We sell pumps and fittings to pool builders, and their customers keep asking for a cordless robot that scrubs and vacuums the pool floor on its own. Let's make one. It will run down our own lines next to the pumps, 30,000 a year. Think of a private pool of 6 x 10 m, up to 2.5 m deep, chlorinated and in full sun, with floor slopes up to 25°. Floor only, no walls.

It should travel at 10 m/min or more, run 2.8 hours on a charge at its gentlest setting and at least 45 minutes flat out, when it should move about 15 m³ of water an hour. The owner picks the suction by hand, without an app, and sees the status from the poolside. It has to hold 2 litres of leaves and grit and keep back sand down to 0.15 mm. Emptying it mustn't need tools, and neither should changing a worn scrubbing surface.

Keep it within 500 x 450 x 270 mm and 7.5 kg dry, so that one person can carry it. People fetch it with the hook on their pool pole, which is up to 60 mm wide and 15 mm thick, so it needs a place for that or for a hand. It must be IP68, and its motors must stop when it's out of the water. Our dealers repair what we sell at the counter, so they must be able to replace a motor or the battery with hand tools, without cutting or gluing anything.

The designer's answer:

**A hull that lets the water in**

First I settle what stays dry. One sealed hull looks simple, but 10 litres of air displace 10 kg of water, and a robot at the 7.5 kg limit would float. So the hull floods, and five small units are sealed: two drives, the pump motor, the battery and the controller. Each can be leak-tested before it goes in. At 2.5 m the water presses with 25 kPa, which pushes the lids of the motor cases and the controller onto their O-rings. Cords of 2 mm lie there in grooves 1.55 deep, a squeeze of 22%. The battery's ring sits round a rim and is squeezed sideways. Each motor shaft has two lip seals.

**Three points on an uneven floor**

Four wheels or two tracks on a stiff hull rock on a hollow floor, and a driven wheel can lose its load. Two driven wheels and one idling roller always stand. The wheels are 168 mm across, and the roller sits on the centre line 305 mm behind their axle. Its price is that it slides sideways in a turn on the spot. The wheels grip 174 mm from the centre line, so with equal friction they win only while the roller carries less than 174 / (174 + 305) = 36% of the weight in water. That is to be tested.

I estimate that the robot weighs 14 to 19 N in water. A 25° slope then asks for at most 19 x sin 25° = 8 N. A 24 V gearmotor of 0.35 N m and 100 rpm, geared 4 to 1, gives about 1.3 N m at the wheel after losses, or 15.5 N each. At 136°/s the wheel covers 12 m/min.

**One motor for a wheel and a brush**

Brush motors of their own would add 0.42 kg of motors, two more sealed cases and four lip seals. Instead each wheel carries a 56-tooth gear of module 1.5. The motor's 14-tooth pinion drives it, and a 14-tooth idler passes the motion to the brush. The brush turns four times as fast as the wheel, the same way, so its fins throw dirt back towards the inlet.

A jammed brush is the hard case. The controller limits each drive motor to 1 A, which is 4 N m at the wheel. On the gear's 42 mm radius that is 95 N at the teeth, and the idler feels it in both meshes: 193 N. The idler pin is 316 steel with a 5 mm shank. The load sits 4.4 mm out from the boss, so the pin bends with 193 x 4.4 / 12.3 = 69 MPa. Ribs tie the bosses of axle, idler and brush gear together, so these forces stay among them.

Acetal suits the other gears: 95 / (8 x 1.5 x 0.33) = 24 MPa at an idler tooth's root, a third of what it bears, and only in a jam. It doesn't suit the pinion. There 1 N m on the shaft's 3.3 mm wide flat presses with about 140 MPa at the edge, twice what acetal bears. The pinion is therefore sintered stainless steel.

**The water's path**

Water enters through a 164 x 33 mm slot behind the brushes. At 15 m³/h it rises there at 0.77 m/s, and at 9 m³/h at 0.46 m/s, still faster than coarse sand sinks. It lifts a silicone flap, drops its dirt in a mesh basket, passes slots in the bay's rear wall and leaves through an axial pump in the tail.

I point the outlet up and back at 40°. A level outlet would only push the robot along. Here the jet gives 4.2 kg/s x 1.15 m/s = 4.8 N, of which 3.1 N presses the robot onto the floor. The impeller has three cambered blades. Their pitch at the leading edge is 34 mm, so at 2,500 rpm they meet the water at 1.4 m/s, a little over the 1.2 m/s at which it arrives. The pitch grows to 88 mm at the trailing edge.

The basket holds about 2.5 litres: 2.4 in the cage, less 0.3 for the throat, plus 0.4 under the raised top. Its mesh is to be 120 microns (not in the parts list yet), and its door shuts 0.1 mm from its seat, so the joint is finer than the mesh. Dome, bracket, cage and door lift out as one, held down by two pairs of magnets. The door's snap latch opens by hand.

The basket's throat fits round the inlet's collar with a gap of about 0.2 mm, where sand of 0.15 mm would slip past the mesh. So a silicone lip stands on the bay's floor round the collar, and closes on the door's underside. Glue doesn't hold on silicone, so the lip's foot, 2 mm wide, is pressed into a groove of 1.8, which seals beneath it too. The lip stands 4 mm high where the door leaves 3.5, so the door bends it by 0.5 mm and the mouldings may vary by nearly as much. I estimate that this takes 2 N of the magnets' 24 N, so the basket still goes right down. The lip leans inward, and the dirty water's pressure pushes it shut.

**Energy and controls**

Seven 18650 cells in series hold 7 x 3.6 x 2.6 = 65.5 Wh. At 1,500 rpm I budget 23 W for the whole robot, which gives 2.8 hours; at 2,500 rpm 75 W gives 52 minutes. A second row of cells would add 0.32 kg and 19 mm of depth just ahead of the pump, for hours that nobody asks for.

The cells stand in one row behind the basket bay, low in the hull. They block the lower part of the main slots, so two more slots on each side lead water round the battery's ends.

A knob with four settings carries a magnet that the controller reads through its closed lid, which saves a shaft seal. A clear guide brings the status lights to the rear. Two probes tell the controller when the robot is out of the water.

**Making and joining it**

At 30,000 a year nearly all the plastic pieces are injection moulded, mostly with 2.5 to 3 mm walls and with draft. ASA takes the sun on the body, PC makes the glossy dome and top cover, ABS the bottom, and glass-filled PP the pump and motor cases. Chlorine attacks acetal and pits 304 steel: the gears' and wheels' life is to be tested, and the knob's spring must become 316. The PC needs a UV-stable grade. Flaps, wiper and mesh are die-cut, and the inlet's lip is moulded in silicone. Motors, cells, seals, glands and connectors are bought.

The drive and probe leads clip into ribs at the sides, clear of gears and basket. Battery and pump plugs are coded differently, and drive, probe and tail leads have different pole counts.

Assembly starts with the bottom. Drives and battery go in, then the pump with the controller on its roof, the bay and the main body. The side trims are screwed to the tail and the top cover, and all are lowered together. Brushes, wheels and roller follow, and the basket drops in last.

The brush's mat hooks into a dovetail along its holder, so it changes without taking off a wheel. In the nose, the pole's hook passes through a 90 x 27 mm opening and catches under a ribbed wall. There are 22 mm between that floor and the brush hood.

**Against the brief**

- Size: met, 439 x 394 x 238 mm against 500 x 450 x 270, from brush tips to roller and over the wheel trims.
- Mass: met, 6.5 kg against 7.5.
- Speed: met, 12 m/min against 10. The motor's 100 rpm is 13.2 m/min, and on a flat pack 13.2 x 21 / 24 = 11.5. In 2.8 hours 12 m/min makes 2,000 m with 266 mm of brush, about nine times the pool's floor.
- Run time: 2.8 hours and 52 minutes by the power budget; to be tested. The 2.8 hours leave 2% for ageing, so cells of more than 2.6 Ah are needed.
- Flow of 15 m³/h: to be tested, and it falls as the mesh clogs.
- Slope of 25°: 31 N of drive against 8 N, less the brushes' drag, which is to be worked out. Grip is to be tested, above all on algae and in reverse, when the jet pushes downhill. That takes 12 N on 20 N of load, and as the idling roller carries a share of that, the wheels need a friction of more than 0.6, so the controller must slow the pump there.
- Dirt: 2.5 litres against 2, met. A mesh of 120 microns meets 0.15 mm, and the lip closes the gap of 0.2 mm round the inlet's collar with 0.5 mm of bend in hand. The lip's seal and the door's 0.1 mm, which depends on flat mouldings, are to be tested.
- Suction by hand: met. Reading the status in full sun: to be tested, as the window faces the rear and is only 2.4 mm high.
- Emptying without tools: met. Changing the mat by hand: to be tested.
- Pole hook: 60 x 15 mm fits the opening and the 22 mm below it; how long its tip may be is to be worked out. The wall's strength at 110 N (64 N of robot plus water still draining) is to be tested.
- Stop out of water: provided for, to be tested.
- IP68 at 2.5 m: to be tested, as is the life of the plated brass connectors in chlorine.
- Repair: met with a screwdriver, but slowly. Two body screws sit above the brushes, so a new battery means taking off wheels, brushes, roller, tail, body, bay and pump. Whether that is quick enough for the counter is to be asked of the dealers; if not, the hull needs a battery hatch.

design.py (build123d, millimetres) builds the pieces and their assembly, and ends with product, the parts list, where each made piece names the folder of its shop programs. Part 1 of 4:

FILE: design.py
"""Cordless pool cleaning robot: two driven wheels, two brushes, a tail roller, a filter basket and an axial pump."""

import functools
import math
from bisect import bisect
from itertools import accumulate

from build123d import *


# The nose points to -y; the robot's left side is +x.
LEFT, RIGHT = 1, -1
SIDES = LEFT, RIGHT
WALL, THIN, DRAFT, LEAST_DRAFT = 3, 2.5, 0.7, 0.55
GAP = 0.4  # between covers
SEAT, LAP = 0.1, 0.25  # where the basket shuts on a face, and beside a rim that overlaps
SMALL, LARGE = 2.9, 3.5  # thread-forming screws
PILOT = {SMALL: 2.3, LARGE: 2.8}
CLEAR = {SMALL: 3.3, LARGE: 3.9}
BOSS = {SMALL: 6.5, LARGE: 7.5}

# Axes
AXLE_Z = 84
BRUSH_Y, BRUSH_Z = -46, 44
ROLLER_Y, ROLLER_Z = 305, 43
OUTLET_Y, OUTLET_Z, PUMP_RISE = 278, 137, 40
KNOB_Y = 208

# Hump: dome, top cover and side trim are cut from one body of stacked outlines.
# Height at HUMP_Y; slope of the outline; y of its front, widest line and rear; half width; fullness in front and behind; taper to the front
HUMP_Y = 150
HUMP = [
    (8, 0, -12, 218, 338, 118, 8, 1.4, 0.12),
    (22, 0, -12, 214, 353, 122, 8, 1.4, 0.12),
    (38, 0, -12, 208, 364, 125, 8, 1.4, 0.12),
    (61, 0, -12, 198, 370, 128, 8, 1.42, 0.12),
    (92, 0, -12, 180, 361, 128.5, 8, 1.62, 0.12),
    (119, 0, -12, 162, 338, 127.5, 10, 1.9, 0.11),
    (138, 0, -12, 153, 318, 124, 14, 2.1, 0.09),
    (150, 0, -5, 150, 300, 120, 13, 2.25, 0.11),
    (164, 0.055, 0, 150, 276, 114, 4.8, 2.35, 0.1),
    (175, 0.09, 0, 150, 258, 108.5, 3.05, 2.4, 0.04),
    (184, 0.11, -6, 150, 246, 104, 2.55, 2.45, 0),
    (192, 0.115, -17, 148, 240, 99.5, 2.45, 2.5, 0),
    (199, 0.115, -22, 145, 238, 96, 2.42, 2.6, 0),
    (206, 0.115, -20, 141, 235, 93.5, 2.36, 2.8, 0),
    (214, 0.115, -12, 135, 227, 90, 2.3, 3, 0),
    (222, 0.115, 1, 126, 210, 85, 2.25, 3.2, 0),
    (229, 0.115, 17, 114, 186, 76, 2.2, 3.1, 0),
    (234, 0.115, 33, 102, 161, 62, 2.2, 2.7, 0),
    (237.5, 0.115, 52, 94, 134, 40, 2.1, 2.2, 0),
    (239.3, 0.115, 82, 90, 98, 8, 2, 2, 0),
]
LOWER_ROWS, UPPER_ROWS, SECTIONS = (0, 13.5), (6.4, 19), 42
BEAK_ROW = 12  # the dome's brim and the top cover's lower edge
SEAM_Y, SEAM_Z, SEAM_LEAN = 151, 200, 35  # the plane between the dome and the covers behind it

# Skirts: height, y of the rear, half width, fullness; their soft crease is faired in
SKIRT_FRONT, SKIRT_WIDEST, SKIRT_Z, DECK_Z = -6, 30, 14, 149.6
SKIRT = [(10, 283, 181.5, 2.75), (20, 282.5, 181, 2.75), (27, 279, 179.5, 2.56), (38, 274, 178, 2.46), (62, 270, 176, 2.46),
         (93, 253, 172, 2.46), (118, 222, 164, 2.34), (135, 196, 154, 2.3), (145, 180, 143, 2.3), (DECK_Z, 172, 133, 2.3)]

# Nose and wheel arches: angle about the axle from straight ahead, radius of the nose, radius of the arch
NOSE = [(0, 77, 80), (10, 76.7, 80.4), (20, 76, 83), (45, 73, 88.5), (70, 68, 89.5), (90, 64.5, 89.5), (120, 62, 89.5), (150, 62, 89.5), (235, 62, 89.5)]
# x, and how far the nose has grown into the arch there
ARCH_BLEND = [(0, 0), (50, 0), (85, 0), (104, 0), (117, 0.06), (127, 0.24), (135, 0.56), (142, 0.88), (150, 1), (161, 0.995), (180, 0.985), (215, 0.965)]
ARCH_EDGE = [(155, -62), (167, -43), (178, -8), (184, 35), (186, 70), (185, 104)]
WELL_X, WELL_R, LIP_X = 151, 85.7, 157
CHEEK_Z, CHEEK_FACE, CHIN_REAR = 62, -80.15, 45
MOUTH_HALF, MOUTH_Z, MOUTH_R = 146, 88, 11  # the opening for the brushes
HANDLE_HALF, HANDLE_FRONT, HANDLE_REAR, HANDLE_Z, HANDLE_R, HANDLE_DRAFT = 73, -49, -11, 120, 8, 1.5
HANDLE_SLOT_HALF, HANDLE_SLOT_REAR = 46, -20  # the opening in the handle's floor
HANDLE_RIBS, HANDLE_RIB_PITCH, HANDLE_RIB_THICK, HANDLE_RIB_TOP = 5, 20, 1.8, 140
BODY_POSTS, BODY_PILOTS = [(52, -61, 100), (128, 35, 122), (131, 131, 112)], (19.5, 23, 17)  # where the bottom is screwed to the body

# Edge between side trim and tail cover (y, z), and the tail's middle line beside each point
TRIM_EDGE = [(151, 200), (181, 190), (211, 177), (240, 161), (270, 141), (299, 120), (320.5, 94), (326.5, 63), (322.5, 44), (315, 30), (300, 21), (280, 17)]
TAIL_MIDDLE = [(237, 208.5), (237, 196), (242, 180), (255, 162), (276, 140), (299, 118), (321, 93), (329, 63), (324.5, 44), (314.2, 30.5)]
NOTCH_HALF, NOTCH_TOP = 45, -66.5  # the notch's top is measured across the pump's axis
TRIM_POSTS = [(84, 164.5, 186), (85, 226, 151), (73, 264, 126), (51, 313, 62)]  # where a trim's tabs meet the top cover's boss and the tail's three
TRIM_TABS, TRIM_TAB_END = (13, 10, 10, 10), 4.5
TAIL_FLARE = 1.002  # draft on the tail cover's edges
TAIL_SCREW_X, TAIL_SCREW_ROW, TAIL_SCREW_SUNK, TAIL_PAD, TAIL_LUG = 51, 8.6, 2.4, 5.3, 6.6
PORT_Y, PORT_Z, PORT_FLOOR, PORT_D = 302, 74, 64, 14
PORT_COVER = [(283, 63), (293.5, 63), (293.5, 52), (300, 48), (309, 48), (315.5, 52), (315.5, 92), (309, 98), (300, 98), (293.5, 94), (293.5, 85), (283, 85)]
PORT_SUNK, PORT_PROUD, PORT_STUD = 1.2, 0.5, (287, PORT_Z)

# Dome
DOME_Z, DOME_PULL = 150, 10
FINGER_HALF, FINGER_Y = 48, 154
STRIP_HALF, STRIP_HIGH, STRIP_THICK = 70, 7, 1.4
DOME_POSTS, DOME_TOWER = [(54, 68, 8), (54, 106, 16)], 10.5  # x, y and height over the canopy

# Top cover, knob and power switch
KNOB_D, KNOB_TOP, KNOB_RIBS, KNOB_STEM, KNOB_BUTTON = 39, 238, 48, 7.5, 27
KNOB_WELL, KNOB_FLOOR, KNOB_PUSH, KNOB_TURN, SETTINGS = 41, 217, 2, 90, 4
SPRING_D, SPRING_WIRE, SPRING_FREE = 15, 0.9, 28
ROTOR_D, ROTOR_ARM, ROTOR_REACH, ROTOR_TIP_Z, KNOB_MAGNET, DETENT = 20, 9, 13, 197.5, (6, 5), 0.6
KNOB_LUG, LUG_R, STOP_R, STOP_H = 4, 12.5, 16.2, 7
SWITCH_X, SWITCH_Z, SWITCH_D, SWITCH_FLATS = -63, 213, 12, 11
TAB_X, TAB_Z, TAB_FOOT, TAB_FACE = 76, 190, 185.8, 142
LIGHT_HALF, LIGHT_SLANT, LIGHT_Z, LIGHT_H = 15, 2, 211.2, 2.4
LIGHT_Y, LIGHT_FOOT = 214.5, 195  # the guide stands over the controller's lights

# Bottom
FLOOR_Z, FLOOR_REAR, UNDER_BOSS = 18, 298, 7.5
FLOOR_TOP = FLOOR_Z + WALL
SIDE_X, SIDE_IN, SIDE_REAR = 146.5, 143, 62
HOOD_R, HOOD_FRONT, TOWER_BORE = 48, -71, 9
SIDE_WALL = [(SIDE_REAR, FLOOR_Z), (60, 112), (36, 146), (-2, 156), (-38, 148), (-64, 120), (HOOD_FRONT, 92), (HOOD_FRONT, 83), (-66, 56), (-60, 36), (-50, 24), (-20, FLOOR_Z)]
SUPPORT_HALF, SUPPORT_R, SUPPORT_FACE, SUPPORT_SCREWS, SUPPORT_TOP, COVER_SEAT = 5, 27, 5.6, (26, 60), 84, 3.3
INLET_HALF, INLET_FRONT, INLET_REAR, COLLAR, COLLAR_TOP = 82, 21, 54, 2.2, 31
WIPER_Y, WIPER_HALF, WIPER_THICK, WIPER_Z = 60, 120, 3, 5
SKID_X, SKID_Y, SKID_Z, SKID_D, SKID_W, SKID_PIN, SKID_LUG = 118, 118, 10.5, 14, 14, 4, 4.4
PROBE_X, PROBE_Y, PROBE_D, PROBE_EAR = 128, 76, 10, 17
DRAIN_X, DRAIN_Y, DRAIN_L, DRAIN_W = (149, 156, 163), 97, 50, 4
BAY_SCREWS = [(80, 68), (76, 104)]
PUMP_FEET = [(99, 156), (93, 186)]
CHEEK_SCREWS = [(52, 272), (52, 288)]
ROLLER_BAY_Y = 249
KEEL = [(143.6, 59, 81), (*BODY_POSTS[2][:2], 81), (60, 292, 43)]  # the ribs that carry the tail: x, y and top
FORK_Z, FORK_DRIVE, FORK_PROBE = 88, 114, 120.5  # where the leads are clipped to the towers

# Basket bay and basket: half outlines at the rim, from front to rear
RIM_Z = 146
BAY = [(103, 1.5), (111, 116), (94, 142)]
BAY_DRAFT, BAY_FRONT_LEAN, BAY_TOP = 1, 2.5, 199
SLOTS, SLOT_W, SLOT_PITCH, SLOT_FIRST, SLOT_TOP, SLOT_ARCH, SLOT_PEAK = 4, 8, 14, 14.5, 173, 24, 163.5
SLOT_Z = 50
LOW_SLOTS, LOW_SLOT_Z, LOW_SLOT_TOP = (67.5, 78.5), 36, 105  # they lead the water round the battery's ends
LIP_REACH, LIP_THICK, LIP_LEAN, LIP_BENDS, LIP_FOOT = 6.9, 1, 45, 0.5, 2  # the lip round the inlet's collar; the door bends it down, and its foot is as deep as wide
LIP_Z = FLOOR_TOP + THIN + LIP_THICK  # the top of its foot
CAGE = [(96, 7), (102, 112), (89, 129)]
CAGE_Z, CAGE_DRAFT, CAGE_FRONT_LEAN = 30, 1.3, 5.6
CAGE_BOSSES = [(98.5, 32), (102.5, 100)]
WINDOW_Z, WINDOW_TOP, WINDOW_FRONT, WINDOW_REAR, WINDOW_HALF, BAR, MESH = 38, 132, 26, 103, 79, 5, 0.3
DOOR_Z, DOOR_TOP, DOOR_FRONT, DOOR_HALF, DOOR_OPENS = 27, 76, 16, 98, 265  # the door swings until it lies on the basket's back
DOOR_RIM, DOOR_RIM_H, RETURN_Y, DOOR_FOOT = 1.8, 4, 24.5, 3
THROAT_Z, FLAP_Y, FLAP_THICK, FLAP_PEGS, PEG_Y, FLAP_HOLE, FLAP_SQUEEZE = 70, 28, 1.5, (-62, 0, 62), 23.5, 5, 0.25
HINGE_X, HINGE_Y, HINGE_Z, HINGE_PIN, KNUCKLE_D, KNUCKLE_W, LUG_W = 45, 131.5, 29, 3, 7, 14, 4.5
LATCH_HALF, LATCH_Y, LATCH_THICK, LATCH_Z, LATCH_TOP, HOOK_HALF, HOOK, LATCH_BENDS = 14, 7.6, 1.8, 93, 103, 8, 2.3, 9
CAGE_RIBS, DOOR_RIBS, CORNER_WINDOW = 48, (28, 62), 9
MAGNET_D, MAGNET_H, MAGNET_SKIN, MAGNET_X, MAGNET_Y = 12, 4, 1, 45, 112  # they hold the basket down with 24 N
CANOPY_HALF, CANOPY_FRONT, CANOPY_REAR, CANOPY_Z, VENT_HALF = 68, 54, 122, 202, 37
VENT_THICK, VENT_PEG, VENT_HOLE, VENT_PEG_X = 0.8, 2.6, 2.4, 42
GRIP_HALF, GRIP_Y, APRON_HALF, APRON_TOP = FINGER_HALF + 4, BAY[2][1] - THIN - LAP, 65, 178.5
FLANGE_STEP, FLANGE_LIP, FLANGE_RIB_PITCH = (110.7, 112), 5, 22

# Wheels
WHEEL_X, WHEEL_W, WHEEL_R, TREAD_R, TREAD_RIBS = 155, 38, 84, 81, 40
RIM_R, WEB_Z, RIM_KEYS, WHEEL_RIBS, WHEEL_RIB_R, WHEEL_RIB_H = 77.6, 28.5, 10, 12, 31, 1.6
HUB_D, HUB_Z, HUB_END, BUSH_SEAT, AXLE_D, AXLE_SHANK, WHEEL_SCREW_R = 19, 10, 27, 8, 12, 10, 24
COVER_R, COVER_Z, STAR_Z = 76, 36.6, 36.65
STAR_TIP, STAR_END, STAR_SHOULDER, STAR_ROOT, STAR_SWEEP, STAR_HIGH, STAR_INNER, STAR_INNER_TURN = 70.5, 68.8, 57.5, 26.4, 14, 3.6, 0.52, -9
STAR_PEG, STAR_PEG_R, STAR_PEG_TURN, COVER_SCREW_TURN = 4, 46, -10, -25
CLIP_R, CLIP_Z, CLIP_HALF, CLIP_THICK, CLIP_BARB, HOOK_FOOT = 13, 30.6, 5, 1.1, 0.5, 28
WHEEL_TURN = {LEFT: 88, RIGHT: 113}

# Gear train
MODULE, SHIFT, BACKLASH, GEAR_X, GEAR_W = 1.5, 0.25, 0.4, 171, 8
WHEEL_TEETH, PINION_TEETH, PINION_PLAY = 56, 14, 0.1
GEAR_RATIO = WHEEL_TEETH / PINION_TEETH
GEAR_CENTRES = MODULE * (WHEEL_TEETH + PINION_TEETH) / 2
IDLER_CENTRES = MODULE * PINION_TEETH + 0.7
MOTOR_ANGLE, MOTOR_X, AXLE_BOSS_X, IDLER_BOSS, IDLER_GUSSET = 130, 155, 162, 13, 22
JOURNAL_D, HEX_AF, HEX_L, IDLER_PIN, IDLER_SHANK, IDLER_GRIP = 14, 10, 8, 6, 5, 12

# Motors in their sealed cases
SHAFT_D, SHAFT_FLAT, FLAT_L, MOTOR_BOSS_D, MOTOR_BOSS_H = 6, 5.5, 8, 12, 6
LID, SEAL_D, SEAL_W, SEAL_Z = 3, 14, 4, 7.2
CORD, GROOVE_W, GROOVE_DEEP = 2, 2.6, 1.55
DRIVE_D, DRIVE_OFF, DRIVE_DEEP, DRIVE_SHAFT, DRIVE_RING, DRIVE_MOUNT, DRIVE_LEAD = 37, 7, 72, 24, 15.5, 30, 12
PUMP_D, PUMP_DEEP, PUMP_SHAFT_D, PUMP_RING, PUMP_MOTOR_Z, PUMP_LEAD = 60, 44.5, 8, 19, -59, 18
CASE_EARS, CAN_EAR_L = {DRIVE_D: 4, PUMP_D: 6}, 8
LEAD_D, THIN_LEAD_D, POWER_LEAD_D, WIRE_D = 4, 3, 6, 0.8
GLANDS, GLAND_THREAD, GLAND_NUT = {LEAD_D: (8, 11, 11), POWER_LEAD_D: (10, 13, 13)}, 6, 2.5  # for each lead: thread, across flats, height

# Pump, along its axis from the outlet
DUCT_D, GRILLE_RINGS, GRILLE_SPOKES, GRILLE_Z = 68, (18, 43), 5, -9
PUMP_WALL_Z, GUIDE_Z, GUIDE_MOUTH_R, PUMP_POST_R, PUMP_POSTS = -22, -39, 2, 42, (90, 210, 330)
PLENUM_HALF, PLENUM_UNDER, PLENUM_CORNER, PLENUM_FLARE, PLENUM_TOP = 62, -40, 19, 11, 162.5
DEFLECTOR_RINGS, DEFLECTOR_VANES = (13, 29, 47), 7
IMPELLER_Z, IMPELLER_H, IMPELLER_HUB, BLADES, TIP_GAP = -36, 13, 20, 3, 1
BLADE_PITCH, BLADE_ROOT, BLADE_TIP = (34, 88), 3.2, 1.6  # pitch at the leading and the trailing edge; thickness along the axis
BLADE_TWIST = 360 * IMPELLER_H / (sum(BLADE_PITCH) / 2)
INSERT_AF, INSERT_FLANGE = 11, (15, 2)
PUMP_SHAFT = IMPELLER_Z + IMPELLER_H - PUMP_MOTOR_Z

# Brushes and rear roller
BRUSH_X, BRUSH_L, BRUSH_R, MAT_R, FINS, HOLDER_R, BRUSH_PIN = 8, 133, 45, 33.2, 18, 30.4, 6  # each fin bends by 1 on the floor, and meets it before the last one leaves
FIN_ROOT, FIN_TIP = 2.4, 1.2
CHANNEL_HALF, CHANNEL_DEEP, CHANNEL_UNDERCUT, CHANNEL_START, MAT_SLIT = 4, 4.5, 1.6, 7, 4.4
ROLLER_W, ROLLER_RIBS, ROLLER_BASE, ROLLER_RIM, ROLLER_PIN, ROLLER_PIN_L, DRUM_R = 68, 20, 39.5, 37, 8, 80, 24

# Battery and controller
CELLS, CELL_D, CELL_L, CELL_PITCH, CELL_RING, STRIP_W, STRIP_T = 7, 18.4, 65, 18.8, 0.3, 8, 0.2
HOLDER_HALF, HOLDER_HALF_W, HOLDER_H, HOLDER_FLOOR, TAP_Y = 67.5, 10.7, 8, 1.5, 8.6
PACK_Y, PACK_HALF, PACK_HALF_W, PACK_R, PACK_DEEP, PACK_DRAFT, PACK_LEAD = 159, 68.2, 11.2, 6.5, 79, 1.3, -38
PACK_EAR, PACK_SCREW_Y, PACK_FOOT, PACK_RIM, PACK_RIM_H, PACK_RIB_X = 78.5, 9, 3, 1.5, 6, 58
PACK_MOUTH, PACK_LIP, PACK_LIP_H = PACK_RIM + GROOVE_DEEP + THIN, 1.5, 4.5
CUSHION, CUSHION_SQUEEZED, INSULATOR = (16, 20, 3), 2.1, 0.4
BMS_HALF, BMS_HALF_W, BMS_THICK = 66, 7.2, 1.6
PACK_Z = FLOOR_TOP + PACK_FOOT + WALL
CELL_Z = PACK_Z + CUSHION_SQUEEZED + HOLDER_FLOOR
BOX_Y, BOX_HALF, BOX_HALF_W, BOX_DEEP, BOX_SCREW_X, BOX_R, BOX_EARS = 193, 57, 26, 26, 13, 5, (-35, 0, 35)
BOX_Z = PLENUM_TOP + WALL
SOCKET_D, SOCKET_FLAT, SOCKET_FLANGE, SOCKET_BACK, SOCKET_Z, SOCKET_PITCH, PLUG_X, PLUG_L = 8, 7.4, 11, 9, 175.5, 15.5, 18.5, 15
POWER_D, POWER_FLAT, POWER_X, POWER_Y, POWER_OUT, POWER_PLUG_D, POWER_PLUG_L, POWER_ELBOW = 12, 11.2, 30, -8, 14, 15, 45, 28
BOARD_HALF, BOARD_HALF_W, BOARD_R, BOARD_THICK, BOARD_Z, BOARD_HOLE, BOARD_HOLES = 45, 24.5, 3, 1.6, 177.5, 3.2, (30, 20)
HEADER_X, HEADER_Y, HEADER_H = 40.5, (-13.5, 0.5, 13.5), 8
HEADER_PINS = (-4, -2, 0, 2, 4), (-2, 2), (-1, 1)  # the wired pins of a drive's, a probe's and a tail lead's JST PH header


def sin(angle):
    return math.sin(math.radians(angle))


def cos(angle):
    return math.cos(math.radians(angle))


def tan(angle):
    return math.tan(math.radians(angle))


def polar(radius, angle):
    return radius * cos(angle), radius * sin(angle)


def steps(start, end, count):
    return [start + (end - start) * k / count for k in range(count + 1)]


def row_at(rows, u):
    """A row between the rows of a table, on a fair curve through them that never overshoots; u counts rows."""
    k = min(max(int(u), 0), len(rows) - 2)
    t, row = u - k, []
    for column in zip(*rows):
        rises = [column[i + 1] - column[i] for i in (max(k - 1, 0), k, min(k + 1, len(rows) - 2))]
        p, q = (2 * a * b / (a + b) if a * b > 0 else 0 for a, b in zip(rises, rises[1:]))
        row.append(column[k] + t * p + t * t * (3 * rises[1] - 2 * p - q) + t ** 3 * (p + q - 2 * rises[1]))
    return row


def crossing(function, low, high):
    """Where a rising function passes zero."""
    for _ in range(30):
        middle = (low + high) / 2
        low, high = (low, middle) if function(middle) > 0 else (middle, high)
    return middle


def row_for(rows, value):
    """The row whose first column has this value."""
    return row_at(rows, crossing(lambda u: row_at(rows, u)[0] - value, 0, len(rows) - 1))


def oval(angle, fullness):
    """A point on the quarter of a unit oval: 2 is a circle, 8 nearly a square."""
    reach = (abs(sin(angle)) ** fullness + abs(cos(angle)) ** fullness) ** (-1 / fullness)
    return polar(reach, angle)


def spread(points, count):
    """Points at even steps along a line of many."""
    run = [0, *accumulate(math.dist(a, b) for a, b in zip(points, points[1:]))]
    spots = [(min(bisect(run, s), len(run) - 1) - 1, s) for s in steps(0, run[-1], count)]
    return [Vector(points[i]) + (Vector(points[i + 1]) - Vector(points[i])) * ((s - run[i]) / (run[i + 1] - run[i])) for i, s in spots]


def inset(net, depth):
    """A net of points, moved square to its surface."""
    def along(line, k):
        if 0 < k < len(line) - 1:
            return (line[k + 1] - line[k]).normalized() + (line[k] - line[k - 1]).normalized()
        return line[1] - line[0] if k == 0 else line[-1] - line[-2]

    columns = list(zip(*net))
    return [[p - along(line, j).cross(along(columns[j], i)).normalized() * depth for j, p in enumerate(line)] for i, line in enumerate(net)] if depth else net


def fair(points, tangents=None):
    return Edge.make_spline(points, tangents, parameters=list(range(len(points))), scale=False)


def flipped(point):
    return Vector(-point.X, point.Y, point.Z)


def box(x0, x1, y0, y1, z0, z1):
    return Solid.make_box(abs(x1 - x0), abs(y1 - y0), abs(z1 - z0), Plane((min(x0, x1), min(y0, y1), min(z0, z1))))


def beyond(plane, gap=0.0):
    """All that lies on the side to which a plane points."""
    return Solid.make_box(1400, 1400, 700).moved(plane.location * Pos(-700, -700, gap))


def rod(d, z0, z1, at=(0, 0)):
    return Solid.make_cylinder(d / 2, abs(z1 - z0), Plane((*at, min(z0, z1))))


def post(d, z0, z1, at=(0, 0), draft=DRAFT):
    """A drafted boss or bore: d across at z0, narrower toward z1."""
    ends = [d / 2, d / 2 - abs(z1 - z0) * tan(draft)][:: 1 if z1 > z0 else -1]
    return Solid.make_cone(*ends, abs(z1 - z0), Plane((*at, min(z0, z1))))


def pilot(screw, z0, z1, at=(0, 0)):
    """A deep cored hole for a thread-forming screw, open at z0."""
    return post(PILOT[screw] + 0.1, z0, z1, at, LEAST_DRAFT)


def pad(outline, z0, z1, draft=DRAFT):
    """A drafted extrusion of a flat face: true to it at z0, narrower toward z1."""
    face = outline if outline.normal_at().Z > 0 else -outline
    height = abs(z1 - z0)
    solid = Solid.extrude_taper(face, (0, 0, height), draft) if draft else Solid.extrude(face, (0, 0, height))
    return (solid if z1 > z0 else solid.mirror(Plane.XY)).moved(Pos(0, 0, z0))


def shape(points, radius=0):
    """A flat face from its corners."""
    face = Face(Wire.make_polygon(points))
    return face.fillet_2d(radius, face.vertices()) if radius else face


def shrunk(points, by, last=None):
    """The corners of an anticlockwise outline whose sides are moved inward; the closing side may move by an amount of its own."""
    corners = [Vector(*p) for p in points]
    inward = [Vector(0, 0, 1).cross(b - a).normalized() for a, b in zip(corners, corners[1:] + corners[:1])]
    moves = [by] * (len(points) - 1) + [by if last is None else last]
    result = []
    for k, p in enumerate(corners):
        (a, u), (b, v) = (inward[k - 1], moves[k - 1]), (inward[k], moves[k])
        area = a.X * b.Y - a.Y * b.X
        result.append((p.X + (u * b.Y - v * a.Y) / area, p.Y + (v * a.X - u * b.X) / area))
    return result


def whole(half):
    """A symmetric outline from its left half."""
    return [*half, *((-x, y) for x, y in half[::-1])]


def pairs(half):
    return [(side * x, *rest) for x, *rest in half for side in SIDES]


def disc(d, at=(0, 0)):
    return Face(Wire.make_circle(d / 2)).moved(Pos(*at))


def barrel(outline, half):
    """A flat face drawn out to both sides, with the least draft."""
    return pad(outline, 0, half, LEAST_DRAFT).fuse(pad(outline, 0, -half, LEAST_DRAFT))


def panel(x0, x1, y0, y1, radius=0):
    return shape([(x0, y0), (x1, y0), (x1, y1), (x0, y1)], radius)


def along_x(solid):
    """A solid drawn with (y, z) as its plan and x as its height."""
    return solid.moved(Plane.YZ.location)


def along_y(solid):
    """A solid drawn with (z, x) as its plan and y as its height."""
    return solid.moved(Plane.ZX.location)


def rib(start, end, thick, foot):
    """An upright rib on the level foot, between two places (x, y, top)."""
    (x0, y0, z0), (x1, y1, z1) = start, end
    length = math.hypot(x1 - x0, y1 - y0)
    web = pad(panel(0, length, -thick / 2, thick / 2), foot, max(z0, z1), LEAST_DRAFT)
    web = web.cut(beyond(Plane((0, 0, z0), x_dir=(0, 1, 0), z_dir=(z0 - z1, 0, length)))) if z0 != z1 else web
    return web.moved(Pos(x0, y0) * Rot(0, 0, math.degrees(math.atan2(y1 - y0, x1 - x0))))


def flatted(d, across_flat, z0, z1):
    """A round section with one flat, toward +x."""
    return rod(d, z0, z1).cut(box(across_flat - d / 2, d, -d, d, z0, z1))


def around(solid, count, start=0):
    return [solid.rotate(Axis.Z, start + 360 * k / count) for k in range(count)]


def turned(profile):
    """A body of revolution about z, from corners (r, z)."""
    return Solid.revolve(shape([(r, 0, z) for r, z in profile]), 360, Axis.Z)


def both(*solids):
    return [*solids, *(s.mirror(Plane.YZ) for s in solids)]


def across(side, x, y, z, turn=0):
    """The place of a piece whose z points outward along the axles; turn counts from +y toward +z."""
    return Plane((side * x, y, z), x_dir=(0, cos(turn), sin(turn)), z_dir=(side, 0, 0)).location


def facing(point, way=(0, 0, 1)):
    return Plane(point, z_dir=way).location


SEAM = Plane((0, SEAM_Y, SEAM_Z), x_dir=(1, 0, 0), z_dir=(0, -cos(SEAM_LEAN), sin(SEAM_LEAN)))
BEHIND_SEAM = Plane(SEAM.origin, x_dir=(1, 0, 0), z_dir=-SEAM.z_dir)
BEAK = Plane((0, HUMP_Y, HUMP[BEAK_ROW][0]), x_dir=(1, 0, 0), z_dir=(0, -HUMP[BEAK_ROW][1], 1))
PUMP = Plane((0, OUTLET_Y, OUTLET_Z), x_dir=(-1, 0, 0), z_dir=(0, cos(PUMP_RISE), sin(PUMP_RISE)))


# ---------------------------------------------------------------- sculpted bodies

@functools.cache
def hump_outline(u):
    """The left half of one outline of the hump, from front to rear."""
    z, slope, front, widest, rear, half, n_front, n_rear, taper = row_at(HUMP, u)
    plan = [(half * s * (1 - taper * c * c), widest - (widest - front) * c) for c, s in (oval(a, n_front) for a in range(91))]
    plan += [(half * c, widest + (rear - widest) * s) for c, s in (oval(a, n_rear) for a in range(1, 91))]
    return spread([(x, y, z + slope * (y - HUMP_Y)) for x, y in plan], 36)


@functools.cache
def hump(depth, rows):
    """The hump between two of its rows, this far under the skin."""
    levels = steps(*rows, SECTIONS)
    net = [[flipped(line[1]), *line, flipped(line[-2])] for line in map(hump_outline, levels)]
    net = [line[1:-1] for line in inset(net, depth)]
    for end in (0, -1):
        slope = row_at(HUMP, levels[end])[1]
        level = sum(p.Z - slope * p.Y for p in net[end]) / len(net[end])
        net[end] = [Vector(p.X, p.Y, level + slope * p.Y) for p in net[end]]
    wires = []
    for line in net:
        half = fair(line, [Vector(line[1].X, 0, 0), Vector(-line[-2].X, 0, 0)])
        wires.append(Wire([half, half.mirror(Plane.YZ)]))
    return Solid.make_loft(wires)


def hump_x(y, z, depth=0.0):
    """Half the hump's width at a place, this far under the skin."""
    def skin(y, z):
        u = crossing(lambda u: (r := row_at(HUMP, u))[0] + r[1] * (y - HUMP_Y) - z, 0, len(HUMP) - 1)
        _, _, front, widest, rear, half, n_front, n_rear, taper = row_at(HUMP, u)
        c, n = ((widest - y) / (widest - front), n_front) if y < widest else ((y - widest) / (rear - widest), n_rear)
        return half * max(1 - c ** n, 0) ** (1 / n) * (1 - taper * c * c * (y < widest))

    x = skin(y, z)
    return x - depth * math.hypot(1, x - skin(y - 1, z), skin(y, z + 0.5) - skin(y, z - 0.5)) if depth else x


def skirt_x(y, z):
    _, rear, half, n = row_for(SKIRT, z)
    return half * max(1 - (max(y - SKIRT_WIDEST, 0) / (rear - SKIRT_WIDEST)) ** n, 0) ** (1 / n)


@functools.cache
def skirts(depth):
    """Both skirts and the deck between them, this far under the skin."""
    net = []
    for u in steps(0, len(SKIRT) - 1, SECTIONS):
        z, rear, half, n = row_at(SKIRT, u)
        plan = [(half * c, SKIRT_WIDEST + (rear - SKIRT_WIDEST) * s, z) for c, s in (oval(a, n) for a in range(91))]
        line = spread([(half, SKIRT_FRONT - 8, z), *plan], 16)
        net.append(line + [flipped(p) for p in line[-2::-1]])
    net = inset(net, depth)
    for end in (0, -1):
        level = net[end][0].Z
        net[end] = [Vector(p.X, p.Y, level) for p in net[end]]
    solid = Solid.make_loft([Wire([fair(line), Edge.make_line(line[-1], line[0])]) for line in net]) & beyond(Plane.ZX, SKIRT_FRONT + depth)
    return solid.cut(beyond(Plane.XY, DECK_Z - depth)) if depth else solid


@functools.cache
def nose(depth):
    """The nose and both wheel arches, this far under the skin."""
    blend = [(x, row_for(ARCH_BLEND, x)[1]) for x in steps(0, ARCH_BLEND[-1][0], 36)]
    net = []
    for x, grown in [(-x, grown) for x, grown in blend[:0:-1]] + blend:
        arc = [(angle, near + (far - near) * grown) for angle, near, far in (row_for(NOSE, a) for a in steps(0, NOSE[-1][0], 20))]
        chin = [Vector(x, -arc[0][1] - drop * tan(1), AXLE_Z - drop) for drop in (30, 15)]
        net.append(chin + [Vector(x, -r * cos(angle), AXLE_Z + r * sin(angle)) for angle, r in arc])
    wires = []
    for k, line in enumerate(inset(net, -depth)):
        line = [Vector(line[0].X, p.Y, p.Z) for p in line] if k in (0, len(net) - 1) else line
        feet = [Vector(p.X, p.Y, -10 - depth) for p in (line[-1], line[0])]
        wires.append(Wire([fair(line), *Wire.make_polygon([line[-1], *feet, line[0]], close=False).edges()]))
    return Solid.make_loft(wires).cut(box(-250, 250, -130, depth - 30, -30, CHEEK_Z - 2 - depth))


@functools.cache
def shoulder():
    """The line where the left skirt meets the side trim, from the deck down."""
    heights = [DECK_Z - 1, 145, 139, 131, 121, 109, 95, 80, 65, 52, 41, 32, 26, 20, SKIRT_Z]
    places = [(crossing(lambda y: hump_x(y, z) - skirt_x(y, z), 80, 272), z) for z in heights]
    return [Vector(hump_x(y, z), y, z) for y, z in places]


def arch_cutter(wider=0.0):
    """What is cut from the body beside the left wheel: the lip runs out from a point in front to its full width behind."""
    wires = []
    for z in (-20, 200):
        lean = (AXLE_Z - z) * tan(DRAFT) - wider
        edge = [Vector(x + lean, y + lean * (k == 0), z) for k, (x, y) in enumerate(ARCH_EDGE)]
        rest = [(250, edge[-1].Y, z), (250, -130, z), (WELL_X + 1.6 + lean, -130, z), (WELL_X + 1.6 + lean, edge[0].Y, z)]
        wires.append(Wire([fair(edge), *Wire.make_polygon([edge[-1], *rest, edge[0]], close=False).edges()]))
    return Solid.make_loft(wires, ruled=True)


def hump_opening(wider=0.0):
    """What is cut from the body for the bay, the side trim and the tail."""
    wires = []
    for z in (-20, 200):
        out = lambda height: GAP + wider + (z - height) * tan(DRAFT)
        seam = shoulder()[1:]
        edge = [Vector(p.X + out(p.Z) * (1 if p.Z > 45 else 1.4), p.Y, z) for p in spread(seam, 24)]
        (x0, y0), (x1, y1) = BAY[:2]
        front = [Vector(x0 + out(RIM_Z), y0 - out(RIM_Z), z), Vector(x1 + out(RIM_Z), y1 - 3 - out(RIM_Z), z), Vector(edge[0].X - 1, y1 - 3 - out(RIM_Z), z), edge[0]]
        rear = [edge[-1], Vector(edge[-1].X - 30, edge[-1].Y + 35, z)]
        half = [*Wire.make_polygon(front, close=False).edges(), fair(edge), Edge.make_line(*rear)]
        ends = [Edge.make_line(p, flipped(p)) for p in (front[0], rear[1])]
        wires.append(Wire([*half, *ends, *(e.mirror(Plane.YZ) for e in half)]))
    return Solid.make_loft(wires, ruled=True)


def wheel_well():
    return along_x(post(2 * WELL_R, WELL_X, 230, (0, AXLE_Z), -DRAFT))


def under_body():
    """All that lies below the body's lower edge."""
    return along_x(pad(shape([(-130, -30), (320, -30), (320, SKIRT_Z), (CHIN_REAR, SKIRT_Z), (CHIN_REAR - 1, CHEEK_Z), (-130, CHEEK_Z)]), -260, 260, 0))


def mouth_cutter(wider=0.0):
    """The opening for the brushes, in the nose."""
    half, top = MOUTH_HALF + wider, MOUTH_Z + wider
    return along_y(pad(shape([(0, -half - 2), (top, -half), (top, half), (0, half + 2)], MOUTH_R), -130, -40, 0))


def handle_pocket(wider=0.0):
    return pad(panel(-HANDLE_HALF - wider, HANDLE_HALF + wider, HANDLE_FRONT - wider, HANDLE_REAR + wider, HANDLE_R + wider), 160, HANDLE_Z - wider, HANDLE_DRAFT)


def handle_slot():
    """Fingers or the pole's hook pass through the pocket's floor, and catch under its front wall."""
    return pad(panel(-HANDLE_SLOT_HALF, HANDLE_SLOT_HALF, HANDLE_FRONT, HANDLE_SLOT_REAR, HANDLE_R), 160, HANDLE_Z - WALL, HANDLE_DRAFT)


def handle_ribs():
    """They brace that wall against the nose."""
    web = pad(panel(-HANDLE_RIB_THICK / 2, HANDLE_RIB_THICK / 2, CHEEK_FACE, HANDLE_FRONT), HANDLE_RIB_TOP, HANDLE_Z - WALL, LEAST_DRAFT)
    return [web.moved(at) for at in GridLocations(HANDLE_RIB_PITCH, 0, HANDLE_RIBS, 1).local_locations]


def trim_outline():
    """The side trim as seen from the side, drafted inward."""
    top = [Vector(y, z) for y, z in TRIM_EDGE]
    low = spread([(p.Y - 0.5, p.Z - 0.5, 0) for p in shoulder()[:-1]], 24)[::-1]
    top = [top[0] + (top[0] - top[1]) * 0.6, *top, low[0] + Vector(0, -3)]
    wires = []
    for x in (30, 150):
        def grown(line):
            ways = [(line[min(k + 1, len(line) - 1)] - line[max(k - 1, 0)]).normalized() for k in range(len(line))]
            return [Vector(x, 0, 0) + Vector(0, *tuple(p + Vector(-w.Y, w.X) * ((x - hump_x(p.X, p.Y)) * tan(1)))[:2]) for p, w in zip(line, ways)]
        a, b = grown(top), grown(low)
        wires.append(Wire([Edge.make_spline(a), Edge.make_line(a[-1], b[0]), fair(b), Edge.make_line(b[-1], a[0])]))
    return Solid.make_loft(wires, ruled=True)


def tail_point(u, t):
    """A point on the tail cover: u counts rows from the top cover down, t runs from the middle to the left side trim."""
    x, y, z, middle_y, middle_z = row_at(tail_rows(), u)
    flat = min(u / 5, 1)
    poles = [(0, 1), (0.66 - 0.32 * flat, 1), (0.97 - 0.3 * flat, 0.66), (1, 0)]
    out, back = (sum(p[i] * math.comb(3, k) * t ** k * (1 - t) ** (3 - k) for k, p in enumerate(poles)) for i in (0, 1))
    return Vector(x * out, y + (middle_y - y) * back, z + (middle_z - z) * back)


@functools.cache
def tail_rows():
    """The tail cover's edge lies just inside the side trim's."""
    edges = [(SEAM_Y + 11, SEAM_Z - GAP), *((y - 1, z - 0.7 * (z > 70) + 0.5 * (z < 50)) for y, z in TRIM_EDGE[1:len(TAIL_MIDDLE)])]
    return [(hump_x(y, z, WALL + 0.6), y, z, *middle) for (y, z), middle in zip(edges, TAIL_MIDDLE)]


def tail_face(depth, width=1.0):
    """The tail's skin, moved in along the pump's axis until it lies this deep; None lays it flat behind the pump."""
    lines = [[tail_point(u, t) for t in steps(0, 1, 9)] for u in steps(0, len(TAIL_MIDDLE) - 1, SECTIONS)]
    net = [[flipped(p) for p in line[:0:-1]] + line for line in lines]
    wires = []
    for line, moved in zip(net, inset(net, 1)):
        sunk = [(p - PUMP.origin).dot(PUMP.z_dir) + 170 if depth is None else depth / max(abs((p - q).dot(PUMP.z_dir)), 0.36) for p, q in zip(line, moved)]
        wires.append(Wire([fair([Vector(p.X * width, p.Y, p.Z) - PUMP.z_dir * s for p, s in zip(line, sunk)])]))
    return Shell.make_loft(wires).face()


def between(outer, inner):
    """The solid between two like faces."""
    rims = [Face.make_surface_from_curves(a, b) for a, b in zip(outer.edges(), inner.edges())]
    return Solid(Shell([outer, inner, *rims])).fix()


@functools.cache
def tail_screw():
    """Where the tail screw enters the skin, square to the pump's axis."""
    t = crossing(lambda t: tail_point(TAIL_SCREW_ROW, t).X - TAIL_SCREW_X, 0, 1)
    return Plane(tail_point(TAIL_SCREW_ROW, t), x_dir=(1, 0, 0), z_dir=-PUMP.y_dir)


# ---------------------------------------------------------------- body and covers

def make_main_body():
    with BuildPart() as body:
        add([nose(0), skirts(0)])
        add(both(wheel_well()), mode=Mode.SUBTRACT)
        add(both(arch_cutter()), mode=Mode.SUBTRACT)
        add(skirts(WALL), mode=Mode.SUBTRACT)
        add(nose(WALL) & box(-LIP_X, LIP_X, -130, 130, -30, 200), mode=Mode.SUBTRACT)
        add([under_body(), mouth_cutter(), hump_opening(), box(-200, 200, -100, CHEEK_FACE, 0, 200)], mode=Mode.SUBTRACT)
        add(handle_pocket(WALL).fuse(*handle_ribs()) & nose(WALL / 2))
        add(handle_pocket(), mode=Mode.SUBTRACT)
        add(handle_slot(), mode=Mode.SUBTRACT)
        for (x, y, z), deep in zip(BODY_POSTS, BODY_PILOTS):
            add(both(post(BOSS[LARGE], z, 160, (x, y), -DRAFT) & (nose(WALL / 2) if y < 0 else skirts(WALL / 2))))
            add(both(pilot(LARGE, z, z + deep, (x, y))), mode=Mode.SUBTRACT)
    return body.part


def make_dome():
    with BuildPart() as dome:
        add(hump(0, UPPER_ROWS))
        add(hump(WALL, UPPER_ROWS), mode=Mode.SUBTRACT)
        add([beyond(BEHIND_SEAM, -GAP), box(-150, 150, -50, 320, 100, DOME_Z)], mode=Mode.SUBTRACT)
        add(finger_notch(), mode=Mode.SUBTRACT)
        add(beyond(Plane((0, row_for(HUMP, DOME_Z)[2], DOME_Z), z_dir=-CANOPY.z_dir), -0.35), mode=Mode.SUBTRACT)  # land for the gate
        for seat in DOME_SEATS:
            boss = post(BOSS[SMALL], 0, 50, draft=-DRAFT).moved(seat) & hump(WALL / 2, UPPER_ROWS)
            add(boss)
            add(pilot(SMALL, 0, boss.moved(seat.inverse()).bounding_box().max.Z - 4).moved(seat), mode=Mode.SUBTRACT)
        for seat in VENT_SEATS:  # they keep the vent flap on its pegs
            boss = post(BOSS[SMALL], VENT_THICK, 50, draft=-DRAFT).moved(seat) & hump(WALL / 2, UPPER_ROWS)
            add(boss)
            add(post(VENT_PEG + 1.2, VENT_THICK, boss.moved(seat.inverse()).bounding_box().max.Z - 4).moved(seat), mode=Mode.SUBTRACT)
    return dome.part


def finger_notch(wider=0.0):
    half = FINGER_HALF + wider
    return pad(shape([(-half, FINGER_Y - wider), (half, FINGER_Y - wider), (half + 3, 230), (-half - 3, 230)], 4), 205, 260, 0)


CANOPY = Plane((0, CANOPY_FRONT, CANOPY_Z), x_dir=(1, 0, 0), z_dir=(0, sin(DOME_PULL), cos(DOME_PULL)))
DOME_SEATS = [CANOPY.location * Pos(x, y - CANOPY_FRONT, lift) for x, y, lift in pairs(DOME_POSTS)]
VENT_Y = CANOPY_FRONT + 9, CANOPY_REAR - 9
VENT = CANOPY.location * Pos(0, (sum(VENT_Y) / 2 - CANOPY_FRONT) / cos(DOME_PULL))
VENT_SEATS = [VENT * Pos(side * VENT_PEG_X, 0, MESH) for side in SIDES]


def make_dome_strip():
    with BuildPart() as strip:
        add(box(-STRIP_HALF, STRIP_HALF, -200, -80, -STRIP_HIGH / 2, STRIP_HIGH / 2).moved(BEAK.location))
        add(hump(-STRIP_THICK, UPPER_ROWS), mode=Mode.INTERSECT)
        add(hump(-0.05, UPPER_ROWS), mode=Mode.SUBTRACT)
    return strip.part


def on_seam(x, z):
    """A place on the top cover's front wall."""
    return SEAM.location * Pos(x, (z - SEAM_Z) / cos(SEAM_LEAN))


def switch_hole():
    """It keys the flats of the switch's bush. Upright, so that the mould needs no slide; the switch's flange covers it."""
    x, y, _ = (on_seam(SWITCH_X, SWITCH_Z) * Pos(0, 0, -WALL / 2)).position
    half_w, half_l = SWITCH_FLATS / 2 + 0.25, ((SWITCH_D + 0.6) * sin(SEAM_LEAN) + WALL * cos(SEAM_LEAN)) / 2
    return pad(panel(-half_w, half_w, -half_l, half_l), SWITCH_Z - 10, SWITCH_Z + 10, LEAST_DRAFT).moved(Pos(x, y))


KNOB_START = -90 - KNOB_TURN / 2
KNOB_SETTINGS = steps(KNOB_START, KNOB_START + KNOB_TURN, SETTINGS - 1)
ROTOR_TOP, KNOB_UNDER = KNOB_FLOOR - WALL, KNOB_TOP - WALL


def detents(play=0.0):
    """Two ridges of 45 degrees on the rotor, or their notches under the well."""
    high = DETENT + play
    ridge = along_y(pad(shape([(ROTOR_TOP - 0.1, -high - 0.3), (ROTOR_TOP + high, -0.2), (ROTOR_TOP + high, 0.2), (ROTOR_TOP - 0.1, high + 0.3)]),
                        7 - 3 * play, ROTOR_D / 2 - 0.5 + 3 * play, 0))
    return around(ridge, 2)


TRIM_SEATS = [Plane(at, x_dir=(1, 0, 0), z_dir=PUMP.z_dir if k else (0, 0, 1)) for k, at in enumerate(TRIM_POSTS)]  # each screw is driven along its boss


def trim_boss(seat, wall):
    """A boss from a trim's tab up to a cover's wall, cored to 3 short of its end."""
    boss = post(BOSS[SMALL], 0, 50, draft=-DRAFT).moved(seat.location) & wall
    end = boss.find_intersection_points(Axis(seat.origin, seat.z_dir))[-1][0]
    return boss, pilot(SMALL, 0, min((end - seat.origin).length - 3, 26.5)).moved(seat.location)


def light_window(play, y0, y1):
    """The status light, in the top cover's rear face."""
    half = [(LIGHT_Z - play, LIGHT_HALF - LIGHT_SLANT + play), (LIGHT_Z + LIGHT_H + play, LIGHT_HALF + play)]
    return along_y(pad(shape([*half, *((z, -x) for z, x in half[::-1])]), y0, y1, 0))


def make_light_guide():
    """It bends the light of the controller's four lamps through a quarter turn; its shoulders lie on the top cover's wall."""
    bend = LIGHT_Z + LIGHT_H / 2 - LIGHT_FOOT
    centre, outer, inner = (LIGHT_Y + bend, LIGHT_FOOT), bend + LIGHT_H / 2, bend - LIGHT_H / 2
    with BuildSketch() as side:
        with Locations(centre):
            Circle(outer)
            Circle(inner, mode=Mode.SUBTRACT)
            Rectangle(outer, outer, align=(Align.MAX, Align.MIN), mode=Mode.INTERSECT)
        add(panel(centre[0], centre[0] + 12, LIGHT_Z, LIGHT_Z + LIGHT_H))
    with BuildPart() as guide:
        add(along_x(barrel(side.face(), LIGHT_HALF + 1.5)))
        add(hump(0, UPPER_ROWS) & light_window(0.02, centre[0], 245).fuse(hump(WALL + 0.05, UPPER_ROWS) & box(-20, 20, 200, 245, 190, 220)), mode=Mode.INTERSECT)
    return guide.part

def make_top_cover():
    knob = 0, KNOB_Y
    with BuildPart() as cover:
        add(hump(0, UPPER_ROWS) & beyond(BEAK))
        add(beyond(SEAM), mode=Mode.SUBTRACT)
        add(hump(WALL, UPPER_ROWS) & beyond(BEHIND_SEAM, WALL), mode=Mode.SUBTRACT)
        # well for the knob, with a collar for its stem, two stops, and notches below
        add(post(KNOB_WELL + 2 * THIN, KNOB_FLOOR - WALL, 240, knob, -DRAFT) & hump(WALL / 2, UPPER_ROWS))
        add(post(KNOB_WELL, KNOB_FLOOR, 245, knob, -DRAFT), mode=Mode.SUBTRACT)
        add(post(KNOB_STEM + 4, KNOB_FLOOR, KNOB_FLOOR + 7, knob))
        add(post(KNOB_STEM + 0.5, KNOB_FLOOR - WALL, KNOB_FLOOR + 7, knob), mode=Mode.SUBTRACT)
        face = KNOB_LUG / 2 - (KNOB_UNDER - KNOB_FLOOR) * tan(DRAFT)
        stop = pad(panel(LUG_R - 1, STOP_R + 1, face, face + 7), KNOB_FLOOR, KNOB_FLOOR + STOP_H) & post(2 * STOP_R, KNOB_FLOOR, KNOB_UNDER)
        add([stop.mirror(Plane.XZ).moved(Pos(*knob) * Rot(0, 0, KNOB_SETTINGS[0])), stop.moved(Pos(*knob) * Rot(0, 0, KNOB_SETTINGS[-1]))])
        add([notch.moved(Pos(*knob) * Rot(0, 0, angle)) for angle in KNOB_SETTINGS for notch in detents(0.1)], mode=Mode.SUBTRACT)
        add(switch_hole(), mode=Mode.SUBTRACT)
        add(beyond(Plane.ZX, HUMP[BEAK_ROW][4] - 0.5), mode=Mode.SUBTRACT)  # land for the gate
        # tabs that are screwed to the bay
        tab = box(-5, 5, -9, 14, -WALL, 0).moved(on_seam(TAB_X, TAB_Z)) & beyond(Plane.XY, TAB_FOOT)
        seat = pad(panel(TAB_X - 4, TAB_X + 4, TAB_FACE, TAB_FACE + 12), TAB_FOOT, TAB_Z + 4) & beyond(SEAM, -WALL / 2)
        add(both(tab, seat))
        add(both(along_y(rod(CLEAR[SMALL], TAB_FACE - 1, TAB_FACE + 12, (TAB_Z, TAB_X)))), mode=Mode.SUBTRACT)
        add(light_window(0.05, KNOB_Y + KNOB_WELL / 2 + THIN, 245), mode=Mode.SUBTRACT)
        boss, hole = trim_boss(TRIM_SEATS[0], hump(WALL / 2, UPPER_ROWS) & beyond(BEHIND_SEAM, WALL / 2))
        add(both(boss))
        add(both(hole), mode=Mode.SUBTRACT)
    return cover.part


def trim_holes(reach=8):
    """All lie along the pump's axis; the uppermost is a slot that lets an upright screw through."""
    x, y, z = TRIM_POSTS[0]
    return [along_pump(x, y, z - WALL / 2, CLEAR[SMALL], reach), *(rod(CLEAR[SMALL], -reach, 0.5).moved(seat.location) for seat in TRIM_SEATS[1:])]


@functools.cache
def plain_trim():
    with BuildPart() as trim:
        add(hump(0, LOWER_ROWS) & trim_outline())
        add([hump(WALL, LOWER_ROWS), beyond(SEAM), beyond(BEAK, -GAP), box(0, 150, 200, 320, 0, TRIM_EDGE[-1][1] + 0.2)], mode=Mode.SUBTRACT)
        for seat, wide in zip(TRIM_SEATS, TRIM_TABS):
            tab = along_x(pad(panel(-wide / 2, wide / 2, -WALL, 0), -TRIM_TAB_END, 40, -LEAST_DRAFT)).moved(Pos(0, 0, -0.06))
            add(tab.moved(seat.location) & hump(WALL / 2, LOWER_ROWS))
        add(trim_holes(), mode=Mode.SUBTRACT)
        add(beyond(Plane((0, *TRIM_EDGE[-3]), z_dir=-PUMP.y_dir)), mode=Mode.SUBTRACT)  # land for the gate
    return trim.part


def make_left_trim():
    port = PORT_Y, PORT_Z
    with BuildPart() as trim:
        add(plain_trim())
        add(along_x(post(PORT_D + 2 * THIN, PORT_FLOOR - THIN, 110, port, -DRAFT)) & hump(WALL / 2, LOWER_ROWS))
        add(along_x(pad(shape(shrunk(PORT_COVER, -0.2), 2.7), 60, 110, -LEAST_DRAFT)).cut(hump(PORT_SUNK, LOWER_ROWS)), mode=Mode.SUBTRACT)  # seat of the cover
        add(along_x(post(PORT_D, PORT_FLOOR, 110, port, -DRAFT)), mode=Mode.SUBTRACT)
        add([along_x(rod(SOCKET_D + 0.3, 60, 80, port)), along_x(rod(3, 70, 110, PORT_STUD))], mode=Mode.SUBTRACT)
    return trim.part


def make_right_trim():
    with BuildPart() as trim:
        add(plain_trim())
        mirror(about=Plane.YZ, mode=Mode.REPLACE)
    return trim.part


def make_port_cover():
    port = PORT_Y, PORT_Z
    under, behind = hump(PORT_SUNK / 2, LOWER_ROWS), hump_x(PORT_STUD[0] + 2.2, PORT_Z, WALL) - 0.2
    with BuildPart() as cover:
        add(along_x(pad(shape(PORT_COVER, 2.5), 50, 110, 0)) & hump(-PORT_PROUD, LOWER_ROWS))
        add(hump(PORT_SUNK - 0.05, LOWER_ROWS), mode=Mode.SUBTRACT)
        plug = along_x(post(PORT_D + 0.4, PORT_FLOOR + 3, 110, port, -DRAFT)).cut(along_x(post(PORT_D - 4, PORT_FLOOR + 3, 110, port)))
        add(plug & under)
        tether = turned([(0, behind - 4), (1.2, behind - 4), (2, behind - 0.8), (2, behind), (1.6, behind), (1.6, 110), (0, 110)])  # barbed
        add(along_x(tether.moved(Pos(*PORT_STUD))) & under)
        grip = along_x(pad(panel(PORT_Y - 1, PORT_Y + 12, PORT_Z - 1.5, PORT_Z + 2, 1.2), 55, 100))
        add(grip.cut(under) & hump(-6, LOWER_ROWS))
    return cover.part


def notch_cutter(wider=0.0):
    """The roller's notch in the tail."""
    half = NOTCH_HALF + wider
    return pad(panel(-half, half, -140, NOTCH_TOP + wider, 1), 15, -80, -DRAFT).moved(PUMP.location)


def tail_ends():
    """They blunt the tail's lower edge and its two upper corners."""
    low, high = (Plane(tail_point(*at), x_dir=(1, 0, 0), z_dir=-PUMP.z_dir).location for at in ((len(TAIL_MIDDLE) - 1, 0), (0, 1)))
    return [box(-80, 80, -6, 10, 4, 60).moved(low), *both(box(-10, 10, -30, 10, -0.5, 60).moved(high))]


def duct_ring(d, z0, z1, wall=1.8):
    """A drafted ring of this bore, thickest at z0."""
    lean = abs(z1 - z0) * tan(DRAFT)
    return turned([(d / 2, z0), (d / 2 + wall, z0), (d / 2 + wall - lean, z1), (d / 2 + lean, z1)])


def make_tail_cover():
    skin = between(tail_face(0), tail_face(WALL, TAIL_FLARE))
    under = between(tail_face(0.8, 0.99), tail_face(None, 0.99))
    with BuildPart() as tail:
        add(skin)
        add([notch_cutter(), *tail_ends()], mode=Mode.SUBTRACT)
        # outlet duct and grille
        add(post(DUCT_D + 2 * THIN, GRILLE_Z, 12, draft=-DRAFT).moved(PUMP.location) & under)
        add(post(DUCT_D, GRILLE_Z, 12, draft=-DRAFT).moved(PUMP.location), mode=Mode.SUBTRACT)
        spoke = pad(panel(GRILLE_RINGS[0] / 2 - 1, DUCT_D / 2 + 1, -1.1, 1.1), GRILLE_Z, 12)
        grille = duct_ring(GRILLE_RINGS[0] - 4, GRILLE_Z, 12, 2.2).fuse(duct_ring(GRILLE_RINGS[1] - 4, GRILLE_Z, 12, 2.2), *around(spoke, GRILLE_SPOKES, -90))
        add(grille.moved(PUMP.location) & between(tail_face(0.5, 0.98), tail_face(None, 0.98)))
        for seat in TRIM_SEATS[1:]:
            boss, hole = trim_boss(seat, under)
            add(both(boss))
            add(both(hole), mode=Mode.SUBTRACT)
        add(along_y(pad(panel(-TAIL_PAD, 3, -4.6, 4.6), 3.8, -20, -LEAST_DRAFT)).moved(tail_screw().location) & under)
        add(tail_screw_hole(), mode=Mode.SUBTRACT)
    return tail.part


def tail_screw_hole(out=3):
    return post(6, -TAIL_SCREW_SUNK, out, draft=-LEAST_DRAFT).fuse(rod(CLEAR[SMALL], -TAIL_PAD - 0.5, 0)).moved(tail_screw().location)


# ---------------------------------------------------------------- wheels

GEAR_FACE = GEAR_X + GEAR_W - WHEEL_X  # where the gear lies on the wheel
GEAR_SCREW_TURN = COVER_SCREW_TURN + 60
WHEEL_GATE = polar(WHEEL_RIB_R, COVER_SCREW_TURN + 45)


def rim_keys(play=0.0):
    """Ribs on the rim that drive the tread."""
    key = pad(panel(RIM_R - 2, RIM_R + 1.2 + play, -2.2 - play, 2.2 + play), WEB_Z + WALL, 4 - 100 * play)
    return around(key, RIM_KEYS)


def make_wheel():
    face, lean, seat, recess = WEB_Z + WALL, WEB_Z * tan(DRAFT), AXLE_D / 2 + 1, CLIP_R + 2.6
    with BuildPart() as wheel:
        with BuildSketch(Plane.XZ):
            Polygon((seat, HUB_Z), (HUB_D / 2, HUB_Z), (HUB_D / 2 + 0.2, HUB_END - WALL), (recess + THIN, HUB_END - WALL), (recess + THIN + 0.1, WEB_Z),
                    (RIM_R - 3.2, WEB_Z), (RIM_R - 3.2 + lean, 0), (RIM_R - lean - 0.05, 0), (RIM_R, face), (recess + 0.1, face), (recess, HUB_END),
                    (seat, HUB_END), (seat, HUB_END - BUSH_SEAT), (seat - 0.6, HUB_END - BUSH_SEAT), (seat - 0.6, HUB_Z + BUSH_SEAT), (seat, HUB_Z + BUSH_SEAT), align=None)
        revolve(axis=Axis.Z)
        add(rim_keys())
        with PolarLocations(0, WHEEL_RIBS, COVER_SCREW_TURN + 15):
            add(pad(panel(WHEEL_RIB_R, COVER_R - 5, -0.9, 0.9), face, face + WHEEL_RIB_H))  # under the cover, away from the pinion's screw
        add(post(4.2, face, face + WHEEL_RIB_H, WHEEL_GATE))  # land for the gate
        with PolarLocations(WHEEL_SCREW_R, 6, COVER_SCREW_TURN):
            add(post(BOSS[SMALL], WEB_Z, GEAR_FACE))
            add(rod(PILOT[SMALL], GEAR_FACE, face), mode=Mode.SUBTRACT)
        with PolarLocations(58, 6, COVER_SCREW_TURN):  # drains
            add(rod(10, WEB_Z, face), mode=Mode.SUBTRACT)
    return wheel.part


def make_tread():
    middle, lip = WHEEL_W / 2, (WEB_Z + WALL, COVER_Z - WALL)
    with BuildPart() as tread:
        with PolarLocations(0, TREAD_RIBS):
            add(barrel(shape([(TREAD_R - 1, -4.6), (WHEEL_R + 0.4, -2.1), (WHEEL_R + 0.4, 2.1), (TREAD_R - 1, 4.6)]), middle).moved(Pos(0, 0, middle)))
        add(barrel(disc(2 * TREAD_R), middle).moved(Pos(0, 0, middle)))
        with BuildSketch(Plane.XZ):
            Polygon((RIM_R - 0.05, 0), (TREAD_R - 0.6, 0), (WHEEL_R - 0.2, 3.5), (WHEEL_R, middle), (WHEEL_R - 0.2, WHEEL_W - 5), (TREAD_R - 0.9, WHEEL_W - 0.8),
                    (TREAD_R - 2.4, WHEEL_W), (COVER_R + 0.4, WHEEL_W), (COVER_R + 0.3, lip[1]), (COVER_R - 4, lip[1]), (COVER_R - 4, lip[0]),
                    (RIM_R - 0.4, lip[0]), align=None)
        revolve(axis=Axis.Z, mode=Mode.INTERSECT)
        with PolarLocations(0, RIM_KEYS):
            add(pad(panel(RIM_R - 2, RIM_R + 1.6, -2.6, 2.6), 0, lip[0]), mode=Mode.SUBTRACT)
    return tread.part


def make_wheel_cover():
    back = COVER_Z - WALL
    with BuildPart() as cover:
        with BuildSketch(Plane.XZ):
            Polygon((0, back), (COVER_R, back), (COVER_R - 0.1, COVER_Z + 0.5), (COVER_R - 0.7, COVER_Z + 1), (COVER_R - 2.6, COVER_Z + 1),
                    (COVER_R - 3.4, COVER_Z), (0, COVER_Z), align=None)
        revolve(axis=Axis.Z)
        with PolarLocations(WHEEL_SCREW_R, 3, COVER_SCREW_TURN):
            add(post(10.5, back, WEB_Z + WALL))
            add([post(6.4, COVER_Z, back - 0.1), rod(CLEAR[SMALL], WEB_Z, back)], mode=Mode.SUBTRACT)
        with PolarLocations(STAR_PEG_R, 3, STAR_PEG_TURN):
            add(rod(STAR_PEG + 0.2, back, COVER_Z), mode=Mode.SUBTRACT)
        add(post(2 * CLIP_R + 4, back, CLIP_Z))  # collar for the trim's hooks
        add(post(2 * CLIP_R, CLIP_Z, COVER_Z, draft=-DRAFT), mode=Mode.SUBTRACT)
    return cover.part


def star(size, turn=0):
    arm = (STAR_ROOT, 0), (STAR_TIP, 0), (STAR_SHOULDER, -STAR_SWEEP)
    return [polar(size * r, turn + a - 120 * k) for k in range(3) for r, a in arm][::-1]


def bevelled(points, z0, z1, by):
    return Solid.make_loft([Wire.make_polygon([(*p, z) for p in line]) for line, z in ((points, z0), (shrunk(points, by), z1))], ruled=True)
